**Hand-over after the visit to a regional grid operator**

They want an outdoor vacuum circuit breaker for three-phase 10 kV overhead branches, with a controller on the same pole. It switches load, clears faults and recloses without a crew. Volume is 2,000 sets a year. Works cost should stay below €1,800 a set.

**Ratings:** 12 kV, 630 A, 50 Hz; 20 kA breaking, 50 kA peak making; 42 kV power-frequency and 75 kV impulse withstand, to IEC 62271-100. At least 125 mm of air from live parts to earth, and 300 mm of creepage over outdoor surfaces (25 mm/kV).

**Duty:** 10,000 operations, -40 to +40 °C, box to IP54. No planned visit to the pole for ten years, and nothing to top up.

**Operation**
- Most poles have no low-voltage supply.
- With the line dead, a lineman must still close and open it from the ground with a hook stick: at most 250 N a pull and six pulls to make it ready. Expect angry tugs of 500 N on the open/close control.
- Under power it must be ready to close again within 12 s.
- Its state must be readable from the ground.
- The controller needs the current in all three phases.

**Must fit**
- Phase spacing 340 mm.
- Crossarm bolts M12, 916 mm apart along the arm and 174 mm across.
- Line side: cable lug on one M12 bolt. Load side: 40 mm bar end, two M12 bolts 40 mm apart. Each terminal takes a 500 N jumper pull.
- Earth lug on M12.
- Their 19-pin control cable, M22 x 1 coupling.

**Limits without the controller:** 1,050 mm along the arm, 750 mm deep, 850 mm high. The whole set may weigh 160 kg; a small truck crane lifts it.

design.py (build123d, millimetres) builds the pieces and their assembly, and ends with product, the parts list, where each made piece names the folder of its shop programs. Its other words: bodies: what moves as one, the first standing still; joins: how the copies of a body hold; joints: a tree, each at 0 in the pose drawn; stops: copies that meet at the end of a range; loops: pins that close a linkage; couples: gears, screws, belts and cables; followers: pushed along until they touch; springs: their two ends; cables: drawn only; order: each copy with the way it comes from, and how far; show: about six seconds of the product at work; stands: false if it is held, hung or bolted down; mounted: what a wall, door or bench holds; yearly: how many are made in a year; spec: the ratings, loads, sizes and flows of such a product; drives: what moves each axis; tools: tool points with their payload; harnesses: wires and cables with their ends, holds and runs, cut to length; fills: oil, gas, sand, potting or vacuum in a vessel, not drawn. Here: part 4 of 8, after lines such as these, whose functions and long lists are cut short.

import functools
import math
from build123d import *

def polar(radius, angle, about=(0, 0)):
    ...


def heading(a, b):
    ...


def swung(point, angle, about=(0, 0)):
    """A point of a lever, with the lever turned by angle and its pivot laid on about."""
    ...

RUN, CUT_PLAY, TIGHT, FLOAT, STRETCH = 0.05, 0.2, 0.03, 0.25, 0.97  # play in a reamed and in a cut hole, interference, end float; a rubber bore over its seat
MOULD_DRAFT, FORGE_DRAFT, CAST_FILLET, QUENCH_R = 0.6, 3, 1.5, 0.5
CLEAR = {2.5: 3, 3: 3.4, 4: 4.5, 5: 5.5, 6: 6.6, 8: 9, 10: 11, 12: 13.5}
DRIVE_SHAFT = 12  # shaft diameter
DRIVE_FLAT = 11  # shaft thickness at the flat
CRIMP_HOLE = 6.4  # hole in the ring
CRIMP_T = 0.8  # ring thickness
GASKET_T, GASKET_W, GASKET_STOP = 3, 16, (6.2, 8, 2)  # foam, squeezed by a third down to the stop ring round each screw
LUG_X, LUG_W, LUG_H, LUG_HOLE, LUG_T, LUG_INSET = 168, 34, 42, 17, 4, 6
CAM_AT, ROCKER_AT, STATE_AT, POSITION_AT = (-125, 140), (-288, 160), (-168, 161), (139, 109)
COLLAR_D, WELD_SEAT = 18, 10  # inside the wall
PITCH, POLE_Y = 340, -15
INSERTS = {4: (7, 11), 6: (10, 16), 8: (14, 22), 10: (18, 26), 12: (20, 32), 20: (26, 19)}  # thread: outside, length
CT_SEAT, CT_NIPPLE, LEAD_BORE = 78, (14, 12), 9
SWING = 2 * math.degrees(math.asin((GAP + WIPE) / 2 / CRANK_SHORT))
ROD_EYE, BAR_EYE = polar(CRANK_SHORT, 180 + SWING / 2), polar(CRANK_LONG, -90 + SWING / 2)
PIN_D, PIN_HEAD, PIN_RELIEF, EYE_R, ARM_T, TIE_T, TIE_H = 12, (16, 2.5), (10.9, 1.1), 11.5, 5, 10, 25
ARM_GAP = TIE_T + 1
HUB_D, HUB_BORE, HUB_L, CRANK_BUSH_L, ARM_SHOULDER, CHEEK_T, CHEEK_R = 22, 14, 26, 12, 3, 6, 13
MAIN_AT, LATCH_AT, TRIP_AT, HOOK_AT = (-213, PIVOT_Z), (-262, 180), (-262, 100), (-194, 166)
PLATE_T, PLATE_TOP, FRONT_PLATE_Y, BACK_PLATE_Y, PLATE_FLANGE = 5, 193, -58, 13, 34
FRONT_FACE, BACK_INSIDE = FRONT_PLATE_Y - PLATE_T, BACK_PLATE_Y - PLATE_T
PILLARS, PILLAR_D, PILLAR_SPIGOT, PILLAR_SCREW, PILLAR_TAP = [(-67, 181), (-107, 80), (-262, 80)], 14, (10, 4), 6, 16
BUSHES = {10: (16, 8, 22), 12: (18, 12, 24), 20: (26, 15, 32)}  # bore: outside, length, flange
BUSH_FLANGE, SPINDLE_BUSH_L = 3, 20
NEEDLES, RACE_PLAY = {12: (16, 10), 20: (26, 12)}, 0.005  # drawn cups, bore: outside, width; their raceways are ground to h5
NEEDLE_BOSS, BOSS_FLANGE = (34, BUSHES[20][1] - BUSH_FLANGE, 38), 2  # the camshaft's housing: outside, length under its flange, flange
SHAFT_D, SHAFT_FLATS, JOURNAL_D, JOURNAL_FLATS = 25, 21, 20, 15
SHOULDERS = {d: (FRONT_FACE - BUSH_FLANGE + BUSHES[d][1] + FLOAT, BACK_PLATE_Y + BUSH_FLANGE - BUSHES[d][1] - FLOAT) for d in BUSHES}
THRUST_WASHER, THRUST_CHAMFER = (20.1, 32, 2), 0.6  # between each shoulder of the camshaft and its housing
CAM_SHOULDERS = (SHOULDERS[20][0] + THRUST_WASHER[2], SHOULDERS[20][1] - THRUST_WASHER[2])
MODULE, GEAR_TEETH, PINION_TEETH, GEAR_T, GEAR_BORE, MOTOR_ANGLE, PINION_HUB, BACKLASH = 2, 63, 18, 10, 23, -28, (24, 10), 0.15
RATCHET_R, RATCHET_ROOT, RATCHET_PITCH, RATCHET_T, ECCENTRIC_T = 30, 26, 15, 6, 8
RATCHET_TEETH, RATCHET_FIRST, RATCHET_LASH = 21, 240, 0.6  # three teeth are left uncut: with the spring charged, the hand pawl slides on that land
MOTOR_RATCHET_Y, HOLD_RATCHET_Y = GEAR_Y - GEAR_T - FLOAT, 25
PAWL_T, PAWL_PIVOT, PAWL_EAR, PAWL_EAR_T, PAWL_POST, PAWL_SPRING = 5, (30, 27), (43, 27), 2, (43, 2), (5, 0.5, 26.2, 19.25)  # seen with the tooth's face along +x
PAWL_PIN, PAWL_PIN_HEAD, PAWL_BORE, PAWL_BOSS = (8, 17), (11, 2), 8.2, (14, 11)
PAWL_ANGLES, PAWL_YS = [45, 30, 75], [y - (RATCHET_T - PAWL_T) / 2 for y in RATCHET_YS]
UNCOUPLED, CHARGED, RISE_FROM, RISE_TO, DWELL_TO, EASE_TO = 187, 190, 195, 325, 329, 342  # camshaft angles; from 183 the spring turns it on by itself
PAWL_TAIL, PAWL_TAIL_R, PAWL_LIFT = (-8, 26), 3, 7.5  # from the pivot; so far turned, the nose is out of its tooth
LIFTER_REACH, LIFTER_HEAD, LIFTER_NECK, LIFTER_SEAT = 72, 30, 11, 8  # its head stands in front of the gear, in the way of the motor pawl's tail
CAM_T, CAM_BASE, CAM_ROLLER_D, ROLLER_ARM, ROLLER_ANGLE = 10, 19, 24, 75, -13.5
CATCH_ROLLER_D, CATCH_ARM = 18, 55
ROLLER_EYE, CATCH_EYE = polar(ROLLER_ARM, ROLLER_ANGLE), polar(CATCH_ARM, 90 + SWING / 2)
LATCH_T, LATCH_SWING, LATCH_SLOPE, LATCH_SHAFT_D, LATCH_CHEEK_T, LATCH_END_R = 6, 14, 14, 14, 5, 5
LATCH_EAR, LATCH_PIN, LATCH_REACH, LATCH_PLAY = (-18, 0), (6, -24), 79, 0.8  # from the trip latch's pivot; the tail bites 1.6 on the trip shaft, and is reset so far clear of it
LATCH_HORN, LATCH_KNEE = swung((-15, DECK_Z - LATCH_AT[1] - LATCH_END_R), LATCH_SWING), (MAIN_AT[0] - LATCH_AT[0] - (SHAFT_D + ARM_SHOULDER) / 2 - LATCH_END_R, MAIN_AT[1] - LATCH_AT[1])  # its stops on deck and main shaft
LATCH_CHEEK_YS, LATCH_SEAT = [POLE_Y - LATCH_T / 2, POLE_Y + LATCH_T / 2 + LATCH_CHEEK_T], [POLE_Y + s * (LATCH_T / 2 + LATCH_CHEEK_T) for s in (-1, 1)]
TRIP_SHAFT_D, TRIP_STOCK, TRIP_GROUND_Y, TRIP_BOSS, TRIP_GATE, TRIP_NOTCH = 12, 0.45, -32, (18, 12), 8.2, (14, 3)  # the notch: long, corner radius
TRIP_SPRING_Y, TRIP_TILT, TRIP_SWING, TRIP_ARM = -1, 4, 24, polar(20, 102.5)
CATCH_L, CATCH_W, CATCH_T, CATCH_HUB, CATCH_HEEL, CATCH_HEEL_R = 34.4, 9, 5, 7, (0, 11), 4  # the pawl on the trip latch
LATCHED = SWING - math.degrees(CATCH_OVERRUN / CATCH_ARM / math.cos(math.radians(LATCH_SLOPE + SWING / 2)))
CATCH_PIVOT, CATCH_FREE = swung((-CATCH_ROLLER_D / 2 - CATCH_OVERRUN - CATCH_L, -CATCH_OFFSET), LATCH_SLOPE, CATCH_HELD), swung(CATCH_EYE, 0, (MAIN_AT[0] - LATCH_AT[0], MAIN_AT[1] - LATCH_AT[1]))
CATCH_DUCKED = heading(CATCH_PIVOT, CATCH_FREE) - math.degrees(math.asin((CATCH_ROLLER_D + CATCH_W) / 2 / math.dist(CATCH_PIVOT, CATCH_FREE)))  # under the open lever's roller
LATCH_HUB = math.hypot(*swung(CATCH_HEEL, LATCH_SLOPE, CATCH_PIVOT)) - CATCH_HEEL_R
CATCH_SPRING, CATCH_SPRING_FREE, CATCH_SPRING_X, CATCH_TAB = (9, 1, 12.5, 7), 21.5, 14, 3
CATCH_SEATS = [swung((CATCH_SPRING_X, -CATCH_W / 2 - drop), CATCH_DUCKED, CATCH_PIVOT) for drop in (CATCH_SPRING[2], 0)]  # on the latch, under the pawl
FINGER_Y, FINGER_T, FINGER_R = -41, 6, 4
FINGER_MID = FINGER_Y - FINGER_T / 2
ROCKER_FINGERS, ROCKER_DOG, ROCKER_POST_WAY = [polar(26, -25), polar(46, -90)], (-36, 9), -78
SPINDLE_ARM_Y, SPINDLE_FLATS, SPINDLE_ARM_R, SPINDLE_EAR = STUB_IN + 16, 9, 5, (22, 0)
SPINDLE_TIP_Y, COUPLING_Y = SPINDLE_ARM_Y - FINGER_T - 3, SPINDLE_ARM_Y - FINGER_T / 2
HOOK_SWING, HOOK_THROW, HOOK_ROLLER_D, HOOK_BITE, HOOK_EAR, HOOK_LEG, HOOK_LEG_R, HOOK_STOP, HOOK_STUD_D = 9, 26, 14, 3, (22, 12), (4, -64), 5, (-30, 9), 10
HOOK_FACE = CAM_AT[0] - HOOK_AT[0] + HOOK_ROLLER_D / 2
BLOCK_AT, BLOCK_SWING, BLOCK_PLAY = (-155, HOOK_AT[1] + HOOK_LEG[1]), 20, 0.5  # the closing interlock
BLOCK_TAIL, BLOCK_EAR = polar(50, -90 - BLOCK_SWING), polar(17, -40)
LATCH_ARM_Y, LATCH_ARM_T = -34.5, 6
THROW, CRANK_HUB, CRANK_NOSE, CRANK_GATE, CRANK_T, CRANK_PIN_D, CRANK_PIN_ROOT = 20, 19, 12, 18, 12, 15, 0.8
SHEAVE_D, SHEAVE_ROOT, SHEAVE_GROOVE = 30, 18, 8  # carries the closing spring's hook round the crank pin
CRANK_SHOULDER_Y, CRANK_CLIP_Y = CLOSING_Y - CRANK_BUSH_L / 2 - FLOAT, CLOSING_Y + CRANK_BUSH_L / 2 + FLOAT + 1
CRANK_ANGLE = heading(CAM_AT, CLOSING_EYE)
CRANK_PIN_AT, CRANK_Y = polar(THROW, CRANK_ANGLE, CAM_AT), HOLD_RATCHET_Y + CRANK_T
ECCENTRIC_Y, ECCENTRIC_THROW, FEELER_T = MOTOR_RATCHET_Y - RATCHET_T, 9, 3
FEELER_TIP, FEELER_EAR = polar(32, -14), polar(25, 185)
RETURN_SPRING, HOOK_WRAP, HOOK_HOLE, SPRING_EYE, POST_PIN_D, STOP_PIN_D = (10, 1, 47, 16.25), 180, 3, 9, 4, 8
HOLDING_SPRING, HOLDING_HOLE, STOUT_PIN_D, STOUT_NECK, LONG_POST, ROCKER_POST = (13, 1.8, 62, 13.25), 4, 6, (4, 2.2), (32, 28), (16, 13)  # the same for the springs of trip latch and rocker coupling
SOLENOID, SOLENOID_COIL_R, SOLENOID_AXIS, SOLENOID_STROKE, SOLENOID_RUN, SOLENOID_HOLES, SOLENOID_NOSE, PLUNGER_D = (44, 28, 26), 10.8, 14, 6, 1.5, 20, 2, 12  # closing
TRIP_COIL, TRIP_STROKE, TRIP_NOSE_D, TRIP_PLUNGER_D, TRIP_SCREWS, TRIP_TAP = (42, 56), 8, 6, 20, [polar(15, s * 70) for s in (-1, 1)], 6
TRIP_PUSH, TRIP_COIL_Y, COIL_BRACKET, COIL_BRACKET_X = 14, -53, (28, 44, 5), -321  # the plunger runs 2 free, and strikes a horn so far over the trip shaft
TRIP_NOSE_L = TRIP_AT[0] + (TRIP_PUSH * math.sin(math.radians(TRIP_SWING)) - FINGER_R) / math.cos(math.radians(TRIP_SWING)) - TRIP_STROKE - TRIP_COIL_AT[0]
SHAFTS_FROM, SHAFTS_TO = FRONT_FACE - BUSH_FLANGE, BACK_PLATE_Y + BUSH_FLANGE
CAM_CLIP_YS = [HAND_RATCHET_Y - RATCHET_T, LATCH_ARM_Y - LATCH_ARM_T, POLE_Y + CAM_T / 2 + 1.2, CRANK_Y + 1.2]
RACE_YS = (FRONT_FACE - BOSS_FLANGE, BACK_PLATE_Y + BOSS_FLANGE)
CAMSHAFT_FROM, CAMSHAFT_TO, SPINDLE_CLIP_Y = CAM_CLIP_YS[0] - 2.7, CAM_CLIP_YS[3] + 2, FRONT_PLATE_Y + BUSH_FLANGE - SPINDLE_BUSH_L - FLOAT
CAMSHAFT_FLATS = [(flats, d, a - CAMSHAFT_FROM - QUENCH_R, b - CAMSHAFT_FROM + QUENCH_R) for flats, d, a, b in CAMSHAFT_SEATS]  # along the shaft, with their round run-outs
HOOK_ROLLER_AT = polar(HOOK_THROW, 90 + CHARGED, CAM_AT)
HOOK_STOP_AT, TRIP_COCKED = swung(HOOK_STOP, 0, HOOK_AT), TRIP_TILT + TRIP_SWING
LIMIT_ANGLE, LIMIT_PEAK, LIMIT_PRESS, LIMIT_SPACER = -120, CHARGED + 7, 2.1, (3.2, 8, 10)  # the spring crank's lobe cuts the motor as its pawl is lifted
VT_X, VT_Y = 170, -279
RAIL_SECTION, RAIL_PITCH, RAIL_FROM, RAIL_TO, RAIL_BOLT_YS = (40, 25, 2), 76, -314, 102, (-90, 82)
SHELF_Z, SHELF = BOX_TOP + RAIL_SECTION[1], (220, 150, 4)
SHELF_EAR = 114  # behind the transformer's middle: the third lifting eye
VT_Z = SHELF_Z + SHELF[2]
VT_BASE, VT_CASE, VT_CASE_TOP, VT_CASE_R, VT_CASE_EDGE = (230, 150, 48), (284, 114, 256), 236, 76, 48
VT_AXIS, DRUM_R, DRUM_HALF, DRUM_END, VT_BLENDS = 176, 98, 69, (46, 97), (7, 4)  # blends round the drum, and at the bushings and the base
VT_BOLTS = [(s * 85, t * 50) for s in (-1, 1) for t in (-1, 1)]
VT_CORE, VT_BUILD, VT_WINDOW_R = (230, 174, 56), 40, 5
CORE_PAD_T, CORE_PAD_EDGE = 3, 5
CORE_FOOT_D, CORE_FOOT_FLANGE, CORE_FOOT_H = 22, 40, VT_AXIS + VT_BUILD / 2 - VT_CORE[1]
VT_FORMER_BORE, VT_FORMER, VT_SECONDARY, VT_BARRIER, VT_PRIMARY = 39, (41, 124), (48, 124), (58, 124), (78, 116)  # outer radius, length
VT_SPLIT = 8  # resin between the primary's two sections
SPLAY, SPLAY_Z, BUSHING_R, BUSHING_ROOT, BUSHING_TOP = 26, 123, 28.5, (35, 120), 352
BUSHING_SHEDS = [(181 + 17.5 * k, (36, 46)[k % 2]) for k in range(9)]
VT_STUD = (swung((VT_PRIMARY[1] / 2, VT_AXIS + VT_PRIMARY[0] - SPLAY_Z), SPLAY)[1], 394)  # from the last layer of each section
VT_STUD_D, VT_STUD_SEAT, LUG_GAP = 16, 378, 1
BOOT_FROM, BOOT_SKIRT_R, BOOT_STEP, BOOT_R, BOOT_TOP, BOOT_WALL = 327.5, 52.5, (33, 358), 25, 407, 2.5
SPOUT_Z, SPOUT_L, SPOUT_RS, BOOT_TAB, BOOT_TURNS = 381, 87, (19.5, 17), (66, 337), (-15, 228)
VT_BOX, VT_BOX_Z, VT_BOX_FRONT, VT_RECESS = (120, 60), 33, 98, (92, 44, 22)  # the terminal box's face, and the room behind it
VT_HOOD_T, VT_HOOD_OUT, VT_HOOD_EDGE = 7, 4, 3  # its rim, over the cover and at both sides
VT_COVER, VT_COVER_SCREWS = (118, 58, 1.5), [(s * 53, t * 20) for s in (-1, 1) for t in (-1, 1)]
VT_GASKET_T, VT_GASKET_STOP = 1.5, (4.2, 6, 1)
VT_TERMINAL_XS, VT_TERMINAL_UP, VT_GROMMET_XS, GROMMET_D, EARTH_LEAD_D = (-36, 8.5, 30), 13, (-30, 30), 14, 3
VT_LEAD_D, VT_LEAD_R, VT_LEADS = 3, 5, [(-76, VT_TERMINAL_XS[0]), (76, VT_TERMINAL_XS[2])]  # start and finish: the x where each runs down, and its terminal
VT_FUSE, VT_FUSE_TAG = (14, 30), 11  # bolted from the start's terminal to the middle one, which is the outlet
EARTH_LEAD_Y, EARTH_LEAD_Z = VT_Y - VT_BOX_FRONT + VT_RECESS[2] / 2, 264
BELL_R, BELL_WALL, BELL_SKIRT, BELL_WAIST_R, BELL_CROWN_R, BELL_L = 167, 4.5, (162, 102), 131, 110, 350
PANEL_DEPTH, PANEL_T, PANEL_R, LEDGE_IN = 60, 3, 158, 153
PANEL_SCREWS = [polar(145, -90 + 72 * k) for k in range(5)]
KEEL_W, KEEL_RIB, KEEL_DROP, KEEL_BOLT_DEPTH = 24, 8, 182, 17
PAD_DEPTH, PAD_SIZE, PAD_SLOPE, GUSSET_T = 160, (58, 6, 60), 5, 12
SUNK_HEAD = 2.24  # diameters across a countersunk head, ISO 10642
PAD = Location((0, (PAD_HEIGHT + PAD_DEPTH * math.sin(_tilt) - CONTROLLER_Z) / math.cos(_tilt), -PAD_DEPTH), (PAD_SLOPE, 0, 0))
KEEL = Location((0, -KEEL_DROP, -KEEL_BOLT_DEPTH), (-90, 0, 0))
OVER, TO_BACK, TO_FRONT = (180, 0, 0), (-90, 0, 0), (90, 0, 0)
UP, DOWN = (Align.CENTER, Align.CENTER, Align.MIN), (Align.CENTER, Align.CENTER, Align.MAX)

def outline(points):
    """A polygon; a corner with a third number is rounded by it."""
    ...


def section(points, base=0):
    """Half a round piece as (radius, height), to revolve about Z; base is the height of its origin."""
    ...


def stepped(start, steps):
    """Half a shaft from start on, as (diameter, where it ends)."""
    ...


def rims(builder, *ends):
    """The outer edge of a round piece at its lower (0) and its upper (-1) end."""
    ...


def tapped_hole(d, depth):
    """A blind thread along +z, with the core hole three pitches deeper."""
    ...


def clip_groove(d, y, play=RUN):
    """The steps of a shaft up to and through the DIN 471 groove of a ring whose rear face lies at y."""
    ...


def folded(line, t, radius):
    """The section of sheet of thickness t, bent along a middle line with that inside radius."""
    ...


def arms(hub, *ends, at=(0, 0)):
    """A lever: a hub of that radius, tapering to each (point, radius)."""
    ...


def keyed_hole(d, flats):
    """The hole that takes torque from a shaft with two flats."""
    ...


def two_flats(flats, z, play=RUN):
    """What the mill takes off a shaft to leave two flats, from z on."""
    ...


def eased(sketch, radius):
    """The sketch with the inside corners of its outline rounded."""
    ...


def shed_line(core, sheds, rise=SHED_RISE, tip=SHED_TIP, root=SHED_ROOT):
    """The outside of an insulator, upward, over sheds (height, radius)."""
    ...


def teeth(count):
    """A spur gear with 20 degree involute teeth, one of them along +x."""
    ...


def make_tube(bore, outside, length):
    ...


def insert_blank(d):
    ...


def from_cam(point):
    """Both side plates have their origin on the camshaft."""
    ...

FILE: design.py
@functools.cache
def make_pillar():
    """Its spigots line up the plates' reamed holes; the front one is plug welded, and dressed flush."""
    (spigot, long), length = PILLAR_SPIGOT, BACK_INSIDE - FRONT_PLATE_Y
    with BuildPart() as pillar:
        revolve(stepped(-long, [(spigot - RUN, 0), (PILLAR_D, length), (spigot - RUN, length + long)]), Axis.Z)
        chamfer(rims(pillar, 0, -1), 0.5)
        with Locations(Location((0, 0, length + 2 * long), OVER)):
            add(tapped_hole(PILLAR_SCREW, PILLAR_TAP), mode=Mode.SUBTRACT)
    return pillar.part


@functools.cache
def make_flanged_bush(bore, length=None):
    outside, usual, flange = BUSHES[bore]
    with BuildPart() as bush:
        Cylinder(outside / 2, (length or usual) - BUSH_FLANGE, align=DOWN)
        Cylinder(flange / 2, BUSH_FLANGE, align=UP)
        Hole(bore / 2)
    return bush.part


@functools.cache
def make_bearing_boss(stock=0):
    """Holds a needle bearing in its plate, and is ground for both presses; the thrust washer runs on its inner end."""
    outside, length, flange = NEEDLE_BOSS
    with BuildPart() as boss:
        Cylinder((outside + TIGHT) / 2 + stock, length, align=DOWN)
        chamfer(rims(boss, 0), 0.5 + stock)
        Cylinder(flange / 2, BOSS_FLANGE, align=UP)
        Hole((NEEDLES[JOURNAL_D][0] - TIGHT) / 2 - stock)
    return boss.part


@functools.cache
def make_thrust_washer():
    with BuildPart() as washer:
        add(make_tube(*THRUST_WASHER))
        chamfer(washer.edges().filter_by(GeomType.CIRCLE).group_by(SortBy.RADIUS)[0], THRUST_CHAMFER)  # clears the radius at the shoulder
    return washer.part


def make_needle_bearing(bore):
    return make_tube(bore, *NEEDLES[bore])


def camshaft_steps(stock):
    """Raceways, ends and seat are ground; the grooves are turned to size."""
    race, end, seat, (front, back) = JOURNAL_D - RACE_PLAY, JOURNAL_D - RUN, SHAFT_D - RUN, CAM_SHOULDERS
    steps = [*clip_groove(20, CAM_CLIP_YS[0]), (end, RACE_YS[0]), (race, front), *clip_groove(25, CAM_CLIP_YS[1]), *clip_groove(25, CAM_CLIP_YS[2]), (seat, back),
             (race, RACE_YS[1]), *clip_groove(20, CAM_CLIP_YS[3]), (end, CAMSHAFT_TO)]
    turned = {race: end + 2 * stock, end: end + 2 * stock, seat: seat + 2 * stock} if stock else {}
    half = stepped(CAMSHAFT_FROM, [(turned.get(d, d), to) for d, to in steps if not (stock and to in RACE_YS)]).face()
    return half.fillet_2d(QUENCH_R - stock, [half.vertices().sort_by_distance((race / 2, 0, y - CAMSHAFT_FROM))[0] for y in (front, back)])


def make_camshaft():
    with BuildPart() as shaft:
        revolve(camshaft_steps(0), Axis.Z)
        with BuildSketch(Plane.YZ):
            for flats, d, a, b in CAMSHAFT_FLATS:
                with Locations((0, a)), GridLocations(flats - RUN + d, 0, 2, 1):
                    RectangleRounded(d, b - a, QUENCH_R, align=(Align.CENTER, Align.MIN))
        extrude(amount=SHAFT_D, both=True, mode=Mode.SUBTRACT)
    return shaft.part


def lift(angle):
    """How far the cam has turned the main lever; it eases off as the contact springs take load, dwells, and lets the lever down on the catch pawl."""
    share = lambda start, end: min(max((angle - start) / (end - start), 0), 1)
    return SWING * math.sin(share(RISE_FROM, RISE_TO) * math.pi / 2) - (SWING - LATCHED) * math.sin(share(DWELL_TO, EASE_TO) * math.pi / 2) ** 2


def roller_track(angle):
    """Where the cam roller's middle lies on the cam when the camshaft has turned so far."""
    return swung(from_cam(polar(ROLLER_ARM, ROLLER_ANGLE - lift(angle), MAIN_AT)), angle)


def cam_edge(angle, stock):
    return polar(CAM_ROLLER_D / 2 - stock, heading(roller_track(angle), roller_track(angle + 0.01)) + 90, roller_track(angle))


def cam_arcs(stock):
    """The rise in six arcs, the dwell in one and the let-down in two, each through three points; all are ground."""
    angles = [RISE_FROM] + [start + (end - start) * (k + 1) / count for start, end, count in ((RISE_FROM, RISE_TO, 12), (RISE_TO, DWELL_TO, 2), (DWELL_TO, EASE_TO, 4)) for k in range(count)]
    return [[cam_edge(angle, stock) for angle in angles[k:k + 3]] for k in range(0, len(angles) - 1, 2)]


def make_cam(stock=0):
    """Lifts the main lever's roller, dwells while the catch pawl springs up behind the other, and hands the load over without a drop."""
    arcs, rest = cam_arcs(stock), heading((0, 0), roller_track(0))
    foot, nose = arcs[0][0], arcs[-1][-1]
    heel, toe = polar(CAM_BASE, rest - 52), polar(CAM_BASE, heading((0, 0), cam_edge(RISE_FROM, 0)) - 34)
    with BuildPart() as cam:
        with BuildSketch() as plan:
            with BuildLine():
                Line(toe, foot)
                for points in arcs:
                    ThreePointArc(*points)
                Line(nose, heel)
                ThreePointArc(heel, polar(CAM_BASE, rest + 40), toe)
            make_face()
            for corner, radius in ((heel, 6), (foot, 14), (nose, 1)):
                fillet(plan.vertices().sort_by_distance((*corner, 0))[0], radius)
            add(keyed_hole(SHAFT_D, SHAFT_FLATS), mode=Mode.SUBTRACT)
        extrude(amount=CAM_T)
    return cam.part


def make_latch_arm():
    pin = from_cam(HOOK_ROLLER_AT)
    with BuildPart() as arm:
        extrude(arms(19, (pin, 8)), LATCH_ARM_T)
        extrude(keyed_hole(SHAFT_D, SHAFT_FLATS), LATCH_ARM_T, mode=Mode.SUBTRACT)
        with Locations(pin):
            Hole(PAWL_PIN[0] / 2)
    return arm.part


def spring_crank_casting(journal):
    """The web with the motor switch's lobe, and the pin, whose end has the steps given."""
    pin, lobe = polar(THROW, -CRANK_ANGLE), polar(THROW, -LIMIT_ANGLE - LIMIT_PEAK)
    with BuildPart() as casting:
        extrude(eased(arms(CRANK_HUB, (pin, CRANK_NOSE), (lobe, CRANK_NOSE)), 4), CRANK_T)
        split(bisect_by=Plane.YZ.offset(CRANK_GATE), keep=Keep.BOTTOM)  # a flat for the gate
        with Locations((*pin, CRANK_T)):
            Cylinder(CRANK_PIN_D / 2, CRANK_SHOULDER_Y - CRANK_Y, align=UP)
        fillet(casting.edges(Select.LAST).sort_by(Axis.Z)[0], CRANK_PIN_ROOT)
        revolve(Pos(*pin, CRANK_SHOULDER_Y - HOLD_RATCHET_Y) * stepped(CRANK_SHOULDER_Y, journal), Axis(pin, (0, 0, 1)))
    return casting.part


def make_spring_crank():
    with BuildPart() as crank:
        add(spring_crank_casting([*clip_groove(PIN_D, CRANK_CLIP_Y), (PIN_D - RUN, CRANK_CLIP_Y + 2)]))
        extrude(keyed_hole(JOURNAL_D, JOURNAL_FLATS), CRANK_T, mode=Mode.SUBTRACT)
    return crank.part


def make_spring_sheave():
    with BuildPart() as sheave:
        Cylinder(SHEAVE_D / 2, CRANK_BUSH_L, align=UP)
        with BuildSketch(Plane.XZ):
            SlotCenterPoint((SHEAVE_D / 2, CRANK_BUSH_L / 2), ((SHEAVE_ROOT + SHEAVE_GROOVE) / 2, CRANK_BUSH_L / 2), SHEAVE_GROOVE)
        revolve(axis=Axis.Z, mode=Mode.SUBTRACT)
        Hole(HUB_BORE / 2)
    return sheave.part


def make_eccentric():
    """Lifts the spring pointer's feeler as the spring is charged."""
    tip = from_cam(swung(FEELER_TIP, 0, STATE_AT))
    with BuildPart() as eccentric:
        with BuildSketch():
            with Locations(polar(ECCENTRIC_THROW, heading(tip, (0, 0)))):
                Circle(math.hypot(*tip) - FINGER_R + ECCENTRIC_THROW)
            add(keyed_hole(JOURNAL_D + CUT_PLAY, JOURNAL_FLATS + CUT_PLAY), mode=Mode.SUBTRACT)
        extrude(amount=ECCENTRIC_T)
    return eccentric.part


@functools.cache
def ratchet_wheel(first, count):
    """So many teeth from the angle first on; the rest of the rim is a plain land."""
    corners = [(polar(r, first + k * RATCHET_PITCH), edge) for k in range(count) for r, edge in ((RATCHET_R, 0.3), (RATCHET_ROOT, 0.5))]
    land = first + count * RATCHET_PITCH
    with BuildPart() as wheel:
        with BuildSketch() as plan:
            with BuildLine():
                Polyline(*[at for at, _ in corners], polar(RATCHET_R, land))
                CenterArc((0, 0), RATCHET_R, land, 360 + first - land)
            make_face()
            for at, edge in corners:
                fillet(plan.vertices().sort_by_distance((*at, 0))[0], edge)
            add(keyed_hole(JOURNAL_D, JOURNAL_FLATS), mode=Mode.SUBTRACT)
        extrude(amount=RATCHET_T)
    return wheel.part


def make_ratchet():
    return ratchet_wheel(RATCHET_FIRST - RATCHET_LASH, RATCHET_TEETH)


def make_drive_wheel():
    """With one tooth, the motor's pawl always meets its lifter at the same angle of the camshaft."""
    return ratchet_wheel(PAWL_ANGLES[1] - RATCHET_LASH, 1)


def make_pawl_lifter():
    """Trips the motor's pawl out just past dead centre; the gear then runs on freely."""
    neck, top = FRONT_PLATE_Y - PAWL_YS[1] + FLOAT, FRONT_PLATE_Y - PAWL_YS[1] + PAWL_T
    with BuildPart() as lifter:
        revolve(stepped(0, [(LIFTER_SEAT + TIGHT, PLATE_T), (LIFTER_NECK, neck), (LIFTER_HEAD, top)]), Axis.Z)
        chamfer(rims(lifter, 0, -1), 0.5)
    return lifter.part


@functools.cache
def make_pawl():
    on_pawl = lambda p: (p[0] - PAWL_PIVOT[0], p[1] - PAWL_PIVOT[1], *p[2:])
    with BuildPart() as pawl:
        with BuildSketch():
            add(arms(7, (on_pawl(PAWL_EAR), 3)))
            add(arms(PAWL_TAIL_R + 1, (PAWL_TAIL, PAWL_TAIL_R)))
            add(outline([*map(on_pawl, [(RATCHET_ROOT, 0, 0.6), (RATCHET_R + 2, 0, 1), (36, 10), (36, 27), (24, 27), (RATCHET_R - 1.5, 16), (RATCHET_R - 0.5, 8)])]))
            Circle(PAWL_BORE / 2, mode=Mode.SUBTRACT)
            with Locations(on_pawl(PAWL_EAR)):
                Circle(1, mode=Mode.SUBTRACT)
        extrude(amount=PAWL_T)
        with Locations(*[(*on_pawl(PAWL_EAR), z) for z in (0, PAWL_T)]):
            Box(7, 14, PAWL_T - PAWL_EAR_T, mode=Mode.SUBTRACT)  # the ear is thinned for the spring's hook
    return pawl.part


@functools.cache
def make_pawl_pin(length=PAWL_PIN[1]):
    with BuildPart() as pin:
        Cylinder((PAWL_PIN[0] + TIGHT) / 2, length, align=UP)
        Cylinder(PAWL_PIN_HEAD[0] / 2, PAWL_PIN_HEAD[1], align=DOWN)
        chamfer(pin.edges().group_by(Axis.Z)[0] + pin.edges().group_by(Axis.Z)[-1], 0.4)
    return pin.part

def make_gear():
    with BuildPart() as gear:
        extrude(teeth(GEAR_TEETH), GEAR_T)
        Hole(GEAR_BORE / 2)
        for at, d in ((PAWL_PIVOT, PAWL_PIN[0]), (PAWL_POST, POST_PIN_D)):
            with Locations(swung(at, PAWL_ANGLES[1] - MOTOR_ANGLE)):
                Hole(d / 2)
    return gear.part


def motor_seat():
    """The bore that takes torque from the flat of the motor's shaft."""
    with BuildSketch() as sketch:
        Circle((DRIVE_SHAFT + CUT_PLAY) / 2)
        with Locations((DRIVE_FLAT + RUN, 0)):
            Rectangle(DRIVE_SHAFT, DRIVE_SHAFT, mode=Mode.SUBTRACT)
    return sketch.sketch


def make_pinion():
    with BuildPart() as pinion:
        extrude(teeth(PINION_TEETH), GEAR_T)
        Cylinder(PINION_HUB[0] / 2, GEAR_T + PINION_HUB[1], align=UP)
        extrude(motor_seat(), GEAR_T + PINION_HUB[1], mode=Mode.SUBTRACT)
        with Locations(Location((0, 0, GEAR_T + PINION_HUB[1] / 2), (0, 90, 0))):
            Cylinder(5 / 2, PINION_HUB[0], align=UP, mode=Mode.SUBTRACT)  # tapped M5
    return pinion.part


def make_main_shaft():
    journal, seat, (front, back) = JOURNAL_D - RUN, SHAFT_D - CUT_PLAY, SHOULDERS[20]
    with BuildPart() as shaft:
        revolve(stepped(SHAFTS_FROM, [(journal, front), (seat, POLE_Y - ARM_GAP / 2), (SHAFT_D + ARM_SHOULDER, POLE_Y + ARM_GAP / 2), (seat, back), (journal, SHAFTS_TO)]), Axis.Z)
        chamfer(rims(shaft, 0, -1), 1)
    return shaft.part


@functools.cache
def make_main_lever():
    with BuildPart() as lever:
        extrude(arms(19, (ROLLER_EYE, EYE_R), (BAR_EYE, EYE_R), (CATCH_EYE, EYE_R)), ARM_T)
        Hole(SHAFT_D / 2)
        with Locations(ROLLER_EYE, BAR_EYE, CATCH_EYE):
            Hole(PIN_D / 2)
    return lever.part


def make_cam_roller():
    return make_tube(NEEDLES[PIN_D][0] - TIGHT, CAM_ROLLER_D, TIE_T)


def make_catch_roller():
    return make_tube(PIN_D, CATCH_ROLLER_D, TIE_T)


def make_latch_roller():
    return make_tube(PAWL_PIN[0] + 2 * RUN, HOOK_ROLLER_D, FINGER_T)


def make_trip_latch(stock=0):
    """Carries the catch pawl, and bears on the trip shaft with its tail. Its spring resets it as soon as the breaker has opened. Both bores are ground."""
    lead = -90 + math.degrees(math.asin((TRIP_SHAFT_D / 2 + LATCH_PLAY) / LATCH_REACH))
    toe, heel = polar(LATCH_REACH, lead), polar(LATCH_REACH, lead + LATCH_SWING)
    seat = [swung((x, 0), CATCH_DUCKED, CATCH_SEATS[0]) for x in (6, -14)]
    with BuildPart() as latch:
        with BuildSketch() as plan:
            add(arms(LATCH_HUB, (LATCH_EAR, LATCH_END_R), (LATCH_HORN, LATCH_END_R)))
            with BuildLine():
                Polyline(heel, polar(LATCH_END_R - 1, -10, LATCH_KNEE), *seat, (8, -14), (8, 0), (-9, 0), (2, -45), polar(6, 102, toe), toe)
                CenterArc((0, 0), LATCH_REACH, lead, LATCH_SWING)
            make_face()
            with Locations(LATCH_KNEE):
                Circle(LATCH_END_R)
            add(eased(plan.sketch, 1.5), mode=Mode.REPLACE)
            with Locations(CATCH_SEATS[0]):
                RectangleRounded(CATCH_TAB, 2 * CATCH_TAB, 1, rotation=CATCH_DUCKED)  # centres the pawl's spring
            for at, d in (((0, 0), LATCH_SHAFT_D - 2 * stock), (LATCH_PIN, PAWL_PIN[0] - 2 * stock), (LATCH_EAR, HOLDING_HOLE)):
                with Locations(at):
                    Circle(d / 2, mode=Mode.SUBTRACT)
        extrude(amount=LATCH_T)
    return latch.part


@functools.cache
def make_latch_cheek():
    with BuildPart() as cheek:
        with BuildSketch():
            add(arms(LATCH_HUB, (CATCH_PIVOT, 8), (LATCH_PIN, 8)))
            add(arms(8, (LATCH_PIN, 8), at=CATCH_PIVOT))
        extrude(amount=LATCH_CHEEK_T)
        Hole(LATCH_SHAFT_D / 2)
        with Locations(CATCH_PIVOT, LATCH_PIN):
            Hole(PAWL_PIN[0] / 2)
    return cheek.part


def make_catch_pawl(stock=0):
    """Light enough to spring up behind the main lever's roller within the cam's dwell. Its ground end props the lever, and its heel stops on the trip latch's hub."""
    with BuildPart() as pawl:
        with BuildSketch() as plan:
            Circle(CATCH_HUB)
            add(arms(CATCH_HEEL_R, (CATCH_HEEL, CATCH_HEEL_R)))
            Rectangle(CATCH_L + stock, CATCH_W, align=(Align.MIN, Align.CENTER))
            add(eased(plan.sketch, 1.5), mode=Mode.REPLACE)
            with Locations((CATCH_SPRING_X, -CATCH_W / 2)):
                RectangleRounded(CATCH_TAB, 2 * CATCH_TAB, 1)  # centres the spring
            Circle(PAWL_BORE / 2, mode=Mode.SUBTRACT)
        extrude(amount=CATCH_T)
    return pawl.part


def make_latch_shaft(stock=0):
    """The seat of the trip latch and its cheeks is ground."""
    (front, back), (start, end) = SHOULDERS[12], LATCH_SEAT
    with BuildPart() as shaft:
        revolve(stepped(SHAFTS_FROM, [(12 - RUN, front), (LATCH_SHAFT_D + 3, start), (LATCH_SHAFT_D + TIGHT + 2 * stock, end), (LATCH_SHAFT_D - CUT_PLAY, back), (12 - RUN, SHAFTS_TO)]), Axis.Z)
        chamfer(shaft.edges().group_by(Axis.Z)[0] + shaft.edges().group_by(Axis.Z)[-1], 0.5)
    return shaft.part


def trip_shaft_casting(stock):
    """With an arm for the rocker's finger and a wider horn for the solenoid; stock is left on the faces that are ground."""
    (front, back), journal, body = SHOULDERS[10], 10 - RUN + 2 * stock, TRIP_SHAFT_D - RUN
    (boss, long), cast = TRIP_BOSS, body + 2 * TRIP_STOCK
    rear = Plane((0, 0, FINGER_Y - SHAFTS_FROM), (1, 0, 0), (0, 0, -1))
    with BuildPart() as levers:
        extrude(rear * arms(FINGER_R, (swung(TRIP_ARM, -TRIP_TILT), FINGER_R)), FINGER_T)
        extrude(rear * arms(FINGER_R, (polar(TRIP_PUSH + 1, 90 - TRIP_COCKED), FINGER_R)), FINGER_Y - TRIP_COIL_Y + TRIP_NOSE_D / 2)
        fillet(levers.edges(Select.NEW).filter_by(Axis.Z).sort_by(Axis.Y)[0], QUENCH_R)
    with BuildPart() as casting:
        revolve(stepped(SHAFTS_FROM, [(journal, front), (boss, FINGER_MID + long / 2), (cast, TRIP_GROUND_Y), (body + 2 * stock, back), (journal, SHAFTS_TO)]), Axis.Z)
        chamfer(rims(casting, 0, -1), 0.5 + stock)
        fillet(casting.edges().filter_by(GeomType.CIRCLE).sort_by_distance((cast / 2, 0, FINGER_MID + long / 2 - SHAFTS_FROM))[0], CAST_FILLET)
        add(levers.part)
        fillet(casting.edges(Select.NEW), CAST_FILLET)
        split(bisect_by=Plane.YZ.offset(-TRIP_GATE), keep=Keep.TOP)  # a flat for the gate
    return casting.part


def make_trip_shaft():
    with BuildPart() as shaft:
        add(trip_shaft_casting(0))
        with BuildSketch(Plane.YZ):
            with Locations((-TRIP_SHAFT_D / 2, POLE_Y - SHAFTS_FROM)):
                RectangleRounded(TRIP_SHAFT_D, *TRIP_NOTCH)  # the latch slips through here
        extrude(amount=TRIP_SHAFT_D, both=True, mode=Mode.SUBTRACT)
        with Locations((0, 0, TRIP_SPRING_Y - SHAFTS_FROM)):
            Cylinder(POST_PIN_D / 2, TRIP_SHAFT_D, rotation=(0, 90, 0), mode=Mode.SUBTRACT)
    return shaft.part


def make_closing_latch(stock=0):
    """Its ground hook catches the camshaft's roller; the rocker presses the tail, the solenoid the leg."""
    face, roof = HOOK_FACE, HOOK_ROLLER_D / 2 + 0.5
    finger = swung(ROCKER_FINGERS[0], 0, ROCKER_AT)
    pad = finger[1] - 2 * FINGER_R - 0.3 - HOOK_AT[1]
    knee, heel, toe = (HOOK_STOP[0] - 4, HOOK_STOP[1] - STOP_PIN_D / 2 - 5), (finger[0] - HOOK_AT[0] + 14, pad), (finger[0] - HOOK_AT[0] - 6, pad)
    with BuildPart() as latch:
        with BuildSketch() as plan:
            Circle(10)
            add(arms(5, (knee, 5), (HOOK_LEG, HOOK_LEG_R)))
            add(arms(8, (HOOK_EAR, 4.5)))
            add(arms(FINGER_R, (knee, 5), (toe, FINGER_R), at=heel))
            add(outline([(HOOK_EAR[0], roof), (face - stock, roof, 1.5), (face - stock, -HOOK_BITE), (face + 5, -HOOK_BITE), (face + 11, roof + 9, 6), (HOOK_EAR[0], roof + 9)]))
            add(eased(plan.sketch, 1), mode=Mode.REPLACE)
            Circle(HOOK_STUD_D / 2, mode=Mode.SUBTRACT)
            with Locations(HOOK_EAR):
                Circle(HOOK_HOLE / 2, mode=Mode.SUBTRACT)
        extrude(amount=FINGER_T)
    return latch.part


def make_closing_interlock():
    """As it stands when the breaker is closed: its nose bars the closing latch's leg, and its lip lies under it. The opening bar swings it clear by the tail."""
    leg = HOOK_AT[0] + HOOK_LEG[0] - BLOCK_AT[0]
    nose, lip = leg + HOOK_LEG_R + BLOCK_PLAY, -HOOK_LEG_R
    with BuildPart() as interlock:
        with BuildSketch() as plan:
            add(arms(10, (BLOCK_EAR, 4.5)))
            add(arms(FINGER_R, (BLOCK_TAIL, FINGER_R)))
            add(outline([(0, 3), (nose, 3, 1), (nose, lip), (leg - 3, lip, 1), (leg - 3, lip - 6, 2), (nose, lip - 6), (0, -6)]))
            add(eased(plan.sketch, 2), mode=Mode.REPLACE)
            Circle(HOOK_STUD_D / 2, mode=Mode.SUBTRACT)
            with Locations(BLOCK_EAR):
                Circle(HOOK_HOLE / 2, mode=Mode.SUBTRACT)
        extrude(amount=FINGER_T)
    return interlock.part


@functools.cache
def make_latch_stud():
    with BuildPart() as stud:
        revolve(stepped(FRONT_FACE, [(HOOK_STUD_D - RUN, FRONT_PLATE_Y), (16, FINGER_Y - FINGER_T - 0.1), *clip_groove(HOOK_STUD_D, FINGER_Y + 1.1), (HOOK_STUD_D - RUN, FINGER_Y + 3)]), Axis.Z)
    return stud.part


def make_rocker_spindle():
    steps = [*clip_groove(12, SPINDLE_ARM_Y - FINGER_T), *clip_groove(12, SPINDLE_CLIP_Y), (12 - RUN, FRONT_PLATE_Y + BUSH_FLANGE + FLOAT), (16, FINGER_Y - FINGER_T), (WELD_SEAT - CUT_PLAY, FINGER_Y)]
    with BuildPart() as spindle:
        revolve(stepped(SPINDLE_TIP_Y, steps), Axis.Z)
        extrude(two_flats(SPINDLE_FLATS, 0), SPINDLE_ARM_Y - SPINDLE_TIP_Y, mode=Mode.SUBTRACT)
    return spindle.part


def make_spindle_arm():
    """Its spring holds it up against the rocker arm's dog; so the mechanism comes out downward, and needn't lie in line with the wall's flange."""
    with BuildPart() as arm:
        with BuildSketch():
            Circle(11)
            add(arms(SPINDLE_ARM_R, ((ROCKER_DOG[0] - 3, 0), SPINDLE_ARM_R), (SPINDLE_EAR, SPINDLE_ARM_R)))
            add(keyed_hole(12, SPINDLE_FLATS), mode=Mode.SUBTRACT)
            with Locations(SPINDLE_EAR):
                Circle(HOLDING_HOLE / 2, mode=Mode.SUBTRACT)
        extrude(amount=FINGER_T)
    return arm.part


def make_rocker_fingers():
    with BuildPart() as fingers:
        with BuildSketch():
            Circle(10)
            add(arms(FINGER_R, *[(p, FINGER_R) for p in ROCKER_FINGERS]))
            Circle(WELD_SEAT / 2, mode=Mode.SUBTRACT)
            with Locations(ROCKER_FINGERS[1]):
                Circle(HOOK_HOLE / 2, mode=Mode.SUBTRACT)
        extrude(amount=FINGER_T)
    return fingers.part


@functools.cache
def make_solenoid():
    """Open frame and coil; the base lies on z = 0 and the pin pushes along +x. At 85% voltage it meets the closing latch with 43 N, which needs 29."""
    long, wide, high = SOLENOID
    with BuildPart() as frame:
        Box(*SOLENOID, align=UP)
        with Locations((0, 0, 3)):
            Box(long - 4, wide, high, align=UP, mode=Mode.SUBTRACT)
        with GridLocations(SOLENOID_HOLES, 0, 2, 1):
            Cylinder(4 / 2, 3, align=UP, mode=Mode.SUBTRACT)
        with Locations(Location((0, 0, SOLENOID_AXIS), (0, 90, 0))):
            Cylinder(SOLENOID_COIL_R, long - 4)
            Cylinder(2.1, long, mode=Mode.SUBTRACT)
            with Locations((0, 0, SOLENOID_STROKE)):
                Cylinder(PLUNGER_D / 2 + 0.1, long, align=DOWN, mode=Mode.SUBTRACT)
    return frame.part


@functools.cache
def make_plunger():
    with BuildPart() as plunger:
        with Locations(Location((0, 0, SOLENOID_AXIS), (0, 90, 0))):
            Cylinder(2, SOLENOID[0] / 2 + SOLENOID_NOSE, align=UP)
            Cylinder(PLUNGER_D / 2, SOLENOID[0] / 2 + SOLENOID_STROKE + 1, align=DOWN)
    return plunger.part


def make_coil_bracket():
    """Welded across the front plate's end."""
    with BuildPart() as bracket:
        with BuildSketch():
            RectangleRounded(*COIL_BRACKET[:2], 4)
            Circle(TRIP_NOSE_D / 2 + 1, mode=Mode.SUBTRACT)
        extrude(amount=COIL_BRACKET[2])
        with Locations((0, 0, COIL_BRACKET[2])), Locations(*TRIP_SCREWS):
            CounterSinkHole(CLEAR[4] / 2, SUNK_HEAD * 4 / 2, counter_sink_angle=90)
    return bracket.part


def make_trip_solenoid():
    """Tubular, with its face on z = 0. It gives 100 N at its full gap; at 70% voltage it meets the horn, 5.9 from home, with 88 N, where 66 are needed."""
    d, long = TRIP_COIL
    with BuildPart() as case:
        Cylinder(d / 2, long, align=DOWN)
        Hole(TRIP_NOSE_D / 2 + 0.1)
        with Locations((0, 0, TRIP_STROKE - long / 2)):
            Cylinder(TRIP_PLUNGER_D / 2 + 0.1, long, align=DOWN, mode=Mode.SUBTRACT)
        with Locations(*TRIP_SCREWS):
            Cylinder(4 / 2, TRIP_TAP, align=DOWN, mode=Mode.SUBTRACT)
    return case.part


def make_trip_plunger():
    half = TRIP_COIL[1] / 2
    with BuildPart() as plunger:
        with Locations((0, 0, -half)):
            Cylinder(TRIP_NOSE_D / 2, half + TRIP_NOSE_L, align=UP)
            Cylinder(TRIP_PLUNGER_D / 2, half + TRIP_STROKE + 1, align=DOWN)
    return plunger.part


# ======== Voltage transformer


@functools.cache
def make_rail():
    wide, high, wall = RAIL_SECTION
    with BuildPart() as rail:
        with BuildSketch(Plane.XZ):
            RectangleRounded(wide, high, 2 * wall)
            RectangleRounded(wide - 2 * wall, high - 2 * wall, wall, mode=Mode.SUBTRACT)
        extrude(amount=RAIL_TO - RAIL_FROM)
        with Locations(*[(0, y - RAIL_TO) for y in RAIL_BOLT_YS]):
            Hole(CLEAR[10] / 2)
    return rail.part


def make_shelf():
    """Its ear takes the third leg of the sling: with the two lugs it surrounds the centre of gravity."""
    t, top = SHELF[2], LUG_H + 2 * SHELF[2]
    with BuildPart() as shelf:
        extrude(Plane.YZ * folded([(0, t / 2), (SHELF_EAR, t / 2), (SHELF_EAR, top - LUG_W / 2)], t, t), LUG_W / 2, both=True)
        with Locations(Location((0, SHELF_EAR, top - LUG_W / 2), TO_FRONT)):
            Cylinder(LUG_W / 2, t)
            Cylinder(LUG_HOLE / 2, t, mode=Mode.SUBTRACT)
        with BuildSketch():
            RectangleRounded(*SHELF[:2], 5)
            RectangleRounded(RAIL_PITCH + RAIL_SECTION[0] / 2, SHELF_EAR - 2.5 * t, 5, align=(Align.CENTER, Align.MIN))
        extrude(amount=t)
        with Locations(*VT_BOLTS):
            Hole(CLEAR[10] / 2)
        Hole(CLEAR[8] / 2)
    return shelf.part


@functools.cache
def vt_ring(grow):
    """The core, or the core with a round-edged layer so thick on it; its origin is the middle of the wound leg."""
    long, high, wide, build = (size + 2 * grow for size in (*VT_CORE, VT_BUILD))
    with BuildPart() as ring:
        with BuildSketch(Plane.XZ):
            with Locations((0, (build - high) / 2)):
                RectangleRounded(long, high, build + VT_WINDOW_R - grow)
                RectangleRounded(long - 2 * build, high - 2 * build, VT_WINDOW_R - grow, mode=Mode.SUBTRACT)
        extrude(amount=wide / 2, both=True)
        if grow:
            fillet(ring.edges().filter_by(Plane.XZ), CORE_PAD_EDGE)
    return ring.part


def make_vt_core():
    return vt_ring(0)


@functools.cache
def core_foot_blank():
    with BuildPart() as foot:
        revolve(stepped(0, [(CORE_FOOT_D, CORE_FOOT_H - CORE_PAD_T), (CORE_FOOT_FLANGE, CORE_FOOT_H)]), Axis.Z)
    return foot.part


def make_core_foot():  # welded under the core, it carries it in the mould and is its one earth, through a bolt to the shelf
    with BuildPart() as foot:
        add(core_foot_blank())
        Hole(8 / 2)  # tapped M8
    return foot.part


def make_core_pad():  # takes up the resin's shrinkage on the core, and rounds its edges
    with BuildPart() as pad:
        add(vt_ring(CORE_PAD_T))
        add(make_vt_core(), mode=Mode.SUBTRACT)
        with Locations((0, 0, -VT_AXIS)):
            add(core_foot_blank(), mode=Mode.SUBTRACT)
    return pad.part


def vt_layer(inner, outer, length):
    with BuildPart() as layer:
        Cylinder(outer, length)
        Hole(inner)
    return layer.part


def make_vt_former():
    return vt_layer(VT_FORMER_BORE, *VT_FORMER)


def vt_lead(k):
    """An end of the secondary, led down beside the core to the back of its terminal; z is the coil's axis and x points down."""
    (z, terminal), low, y = VT_LEADS[k], VT_AXIS - VT_BOX_Z - VT_TERMINAL_UP, -(VT_FORMER[0] + VT_SECONDARY[0]) / 2
    with BuildPart() as lead:
        with BuildLine():
            FilletPolyline((0, y, 0), (0, y, z), (low, y, z), (low, y, terminal), (low, VT_RECESS[2] + INSERTS[6][1] - VT_BOX_FRONT, terminal), radius=VT_LEAD_R)
        with BuildSketch(Plane((0, y, 0))):
            Circle(VT_LEAD_D / 2)
        sweep()
    return lead.part


@functools.cache
def make_vt_secondary():  # 440 turns
    with BuildPart() as winding:
        add(vt_layer(VT_FORMER[0], *VT_SECONDARY))
        for k in range(len(VT_LEADS)):
            add(vt_lead(k))
    return winding.part


def make_vt_barrier():
    return vt_layer(VT_SECONDARY[0], *VT_BARRIER)


@functools.cache
def make_vt_primary():  # two sections of 10000 turns, wound opposite ways and joined at their starts, so that each last layer is a line end
    with BuildPart() as winding:
        add(vt_layer(VT_BARRIER[0], *VT_PRIMARY))
        Cylinder(VT_PRIMARY[0], VT_SPLIT, mode=Mode.SUBTRACT)
        with Locations((-VT_BARRIER[0] - VT_LEAD_D, 0)):
            Cylinder(VT_LEAD_D / 2, VT_SPLIT)
    return winding.part


def make_vt_fuse():
    (d, long), centres = VT_FUSE, VT_TERMINAL_XS[1] - VT_TERMINAL_XS[0]
    with BuildPart() as fuse:
        with BuildSketch():
            SlotCenterToCenter(centres, VT_FUSE_TAG)
            with GridLocations(centres, 0, 2, 1):
                Circle(CRIMP_HOLE / 2, mode=Mode.SUBTRACT)
        extrude(amount=CRIMP_T)
        with Locations((0, 0, (d + CRIMP_T) / 2)):
            Cylinder(d / 2, long, rotation=(0, 90, 0))
    return fuse.part


def bushing_axis(side):
    return Location((0, 0, SPLAY_Z), (0, side * SPLAY, 0))


@functools.cache
def vt_bushing():
    with BuildPart() as bushing:
        revolve(section([(0, BUSHING_ROOT[1]), BUSHING_ROOT, (BUSHING_R + 2, BUSHING_SHEDS[0][0] - 2), *shed_line(BUSHING_R, BUSHING_SHEDS, 4)[1:], (BUSHING_R, BUSHING_TOP, 3), (0, BUSHING_TOP)]), Axis.Z)
    return bushing.part


@functools.cache
def vt_block(long, wide, high, edge):
    with BuildPart() as block:
        Box(long, wide, high, align=UP)
        fillet(block.edges().filter_by(Axis.Z) + block.edges().group_by(Axis.Z)[-1], edge)
    return block.part


def make_vt_body():
    (long, wide, high), (drum_blend, root_blend) = VT_CASE, VT_BLENDS
    coil_axis, box_face = Location((0, 0, VT_AXIS), (0, 90, 0)), Plane.XZ.offset(VT_BOX_FRONT).shift_origin((0, -VT_BOX_FRONT, VT_BOX_Z))
    with BuildPart() as body:
        with BuildSketch(Plane.XZ):  # the case round the core
            with Locations((0, VT_CASE_TOP - high / 2)):
                RectangleRounded(long, high, VT_CASE_R)
        extrude(amount=wide / 2, both=True)
        fillet(body.edges().group_by(Axis.Y)[0] + body.edges().group_by(Axis.Y)[-1], VT_CASE_EDGE)
        split(bisect_by=Plane.XY)
        drum = [(0, -DRUM_END[1]), (DRUM_END[0], -DRUM_END[1]), (DRUM_R, -DRUM_HALF, 8), (DRUM_R, DRUM_HALF, 8), DRUM_END, (0, DRUM_END[1])]
        revolve(coil_axis * section(drum), Axis((0, 0, VT_AXIS), (1, 0, 0)))
        fillet(body.edges(Select.NEW), drum_blend)
        with Locations(bushing_axis(-1), bushing_axis(1)):
            add(vt_bushing())
        fillet(body.edges(Select.NEW), root_blend)
        add(vt_block(*VT_BASE, 6))
        with Locations(box_face.offset(wide / 2 - 10 - VT_BOX_FRONT)), Locations((0, VT_HOOD_T / 2)):
            add(vt_block(VT_BOX[0] + 2 * VT_HOOD_T, VT_BOX[1] + VT_HOOD_T, VT_BOX_FRONT + VT_HOOD_OUT - wide / 2 + 10, VT_HOOD_EDGE))
        with Locations(box_face):
            Box(*VT_BOX, VT_HOOD_OUT, align=UP, mode=Mode.SUBTRACT)
        with Locations(bushing_axis(-1), bushing_axis(1)):
            with Locations((0, 0, VT_STUD[0] - FLOAT)):  # soldered to the primary
                Cylinder(VT_STUD_D / 2, VT_STUD[1], align=UP, mode=Mode.SUBTRACT)
        with Locations((0, 0, VT_AXIS)):
            add(vt_ring(CORE_PAD_T), mode=Mode.SUBTRACT)
        with Locations(coil_axis):
            for layer in (vt_layer(VT_FORMER_BORE, *VT_BARRIER), make_vt_primary(), make_vt_secondary()):
                add(layer, mode=Mode.SUBTRACT)
        with Locations(*VT_BOLTS):
            add(insert_blank(10), mode=Mode.SUBTRACT)
        add(core_foot_blank(), mode=Mode.SUBTRACT)
        with Locations(box_face):
            Box(*VT_RECESS, align=DOWN, mode=Mode.SUBTRACT)
            with Locations(*[Location((*p, 0), (180, 0, 0)) for p in VT_COVER_SCREWS]):
                add(insert_blank(4), mode=Mode.SUBTRACT)
            with Locations(*[Location((x, VT_TERMINAL_UP, -VT_RECESS[2]), (180, 0, 0)) for x in VT_TERMINAL_XS]):
                add(insert_blank(6), mode=Mode.SUBTRACT)
        with Locations(*[(x, VT_RECESS[2] / 2 - VT_BOX_FRONT) for x in VT_GROMMET_XS]):
            Cylinder(GROMMET_D / 2, VT_BOX_Z, align=UP, mode=Mode.SUBTRACT)
        with Locations(Location((0, EARTH_LEAD_Y - VT_Y, EARTH_LEAD_Z - VT_Z), (0, 90, 0))):
            Cylinder(LEAD_BORE / 2, VT_BOX[0] / 2 + VT_HOOD_T, align=UP, mode=Mode.SUBTRACT)  # the earth lead leaves here
    return body.part


@functools.cache
def make_vt_stud():  # M10 at the top, knurled at its foot in the resin
    with BuildPart() as stud:
        revolve(stepped(VT_STUD[0], [(VT_STUD_D, VT_STUD_SEAT), (7.7, VT_STUD_SEAT + 3), (10, VT_STUD[1])]), Axis.Z)
        chamfer(rims(stud, -1), 1)
    return stud.part


@functools.cache
def make_vt_cap():
    """The lead leaves through the spout, toward -x."""
    (step, shoulder), (reach, button), grip = BOOT_STEP, BOOT_TAB, STRETCH * BUSHING_R
    spout = Location((0, 0, SPOUT_Z - BOOT_FROM), (0, -90, 0))
    with BuildPart() as cap:
        revolve(section([(0, BOOT_FROM + 4), (BOOT_SKIRT_R - 4, BOOT_FROM + 4), (BOOT_SKIRT_R - 3, BOOT_FROM), (BOOT_SKIRT_R, BOOT_FROM, 1), (BOOT_SKIRT_R, BOOT_FROM + 7, 4), (step, BOOT_FROM + 14, 2),
                         (step, shoulder, 3), (BOOT_R + 0.5, shoulder), (BOOT_R - 0.5, BOOT_TOP, 4), (0, BOOT_TOP)], BOOT_FROM), Axis.Z)
        flap = [(-BOOT_R / 2, SPOUT_Z), (-BOOT_R / 2, BOOT_FROM + 5), (1.5 - BOOT_SKIRT_R, BOOT_FROM + 5), (1.5 - BOOT_SKIRT_R, BOOT_FROM + 2), (-reach - 9, button - 9, 8), (-reach - 8, button + 9, 8), (-BOOT_SKIRT_R, button + 16), (-step - 10, SPOUT_Z)]
        extrude(section(flap, BOOT_FROM), BOOT_WALL, both=True)
        with Locations(Location((-reach, 0, button - BOOT_FROM), (90, 0, 0))):
            Cylinder(4.5, 4 * BOOT_WALL)
        with Locations(spout):
            Cone(*SPOUT_RS, SPOUT_L, align=UP)
            Cone(SPOUT_RS[1] - BOOT_WALL - 1, SPOUT_RS[1] - BOOT_WALL, SPOUT_L, align=UP, mode=Mode.SUBTRACT)
        revolve(section([(0, BOOT_FROM), (grip, BOOT_FROM), (grip, BUSHING_TOP), (BOOT_R - BOOT_WALL, BUSHING_TOP), (BOOT_R - BOOT_WALL - 1, BOOT_TOP - BOOT_WALL, 2), (0, BOOT_TOP - BOOT_WALL)], BOOT_FROM), Axis.Z, mode=Mode.SUBTRACT)
    return cap.part


def vt_cover_outline(hole):
    with BuildSketch() as sketch:
        RectangleRounded(*VT_COVER[:2], 2)
        with Locations(*VT_COVER_SCREWS):
            Circle(hole / 2, mode=Mode.SUBTRACT)
    return sketch.sketch


def make_vt_cover():
    with BuildPart() as cover:
        extrude(vt_cover_outline(CLEAR[4]), VT_COVER[2])
    return cover.part


def make_vt_gasket():
    with BuildPart() as gasket:
        with BuildSketch():
            add(vt_cover_outline(VT_GASKET_STOP[1]))
            RectangleRounded(*VT_RECESS[:2], 2, mode=Mode.SUBTRACT)
        extrude(amount=VT_GASKET_T)
    return gasket.part


@functools.cache
def make_grommet():
    """Shut by a membrane until a cable is pushed through."""
    with BuildPart() as grommet:
        Cylinder(GROMMET_D / 2, (VT_BOX[1] - VT_RECESS[1]) / 2, align=UP)
        Cylinder(GROMMET_D / 2 + 3, 7, align=DOWN)
        Hole(GROMMET_D / 2 - 2)
        Cylinder(GROMMET_D / 2, 1, align=DOWN)
    return grommet.part


def make_lead_grommet():
    with BuildPart() as grommet:
        Cylinder(LEAD_BORE / 2, 6, align=DOWN)
        Cylinder(LEAD_BORE / 2 + 1.5, 1.5, align=UP)
        Hole(EARTH_LEAD_D / 2)
    return grommet.part


# ======== Controller: z points out of the mouth, y up


@functools.cache
def bell_moulding():
    (skirt, step), seat = BELL_SKIRT, PANEL_DEPTH + PANEL_T + GASKET_STOP[2]
    with BuildPart() as bell:
        revolve(section([(0, 0), (BELL_R, 0, 1.5), (skirt, -step, 6), (BELL_WAIST_R, -step - 3, 4), (BELL_CROWN_R, -BELL_L, 70), (0, -BELL_L)]), Axis.Z)
        for wide, rise, back in ((KEEL_W, 5, KEEL_BOLT_DEPTH), (KEEL_RIB, 10, step - 14)):
            extrude(Plane.YZ * outline([(6 - skirt, 8), (3 - KEEL_DROP, 8, 3), (rise - KEEL_DROP, -back), (6 - skirt, -back)]), wide / 2, both=True)
        with Locations(KEEL):
            Cylinder(16, 28, align=UP)
            add(insert_blank(20), mode=Mode.SUBTRACT)
        half, reach = PAD_SIZE[2] / 2, PAD_DEPTH - step + 6
        extrude(PAD * (Plane.YZ * outline([(0, reach), (0, -half), (40, -half - 42), (50, reach)])), GUSSET_T / 2, both=True)  # the gusset over the bracket
        with Locations(PAD):
            Box(*PAD_SIZE, align=(Align.CENTER, Align.MIN, Align.CENTER))
        revolve(section([(0, 10), (BELL_R - BELL_WALL, 10), (BELL_R - BELL_WALL, 0), (PANEL_R + 0.5, -seat), (LEDGE_IN, -seat), (LEDGE_IN - 0.5, BELL_WALL - step, 2), (BELL_WAIST_R - BELL_WALL, BELL_WALL - step - 3, 8),
                         (BELL_CROWN_R - BELL_WALL, BELL_WALL - BELL_L, 70 - BELL_WALL), (0, BELL_WALL - BELL_L)]), Axis.Z, mode=Mode.SUBTRACT)
        with Locations(*[Location((*p, -seat), (180, 0, 0)) for p in PANEL_SCREWS]):
            Cone(9.5, 10.5, step - seat - 1, align=UP)
            add(insert_blank(6), mode=Mode.SUBTRACT)
    return bell.part
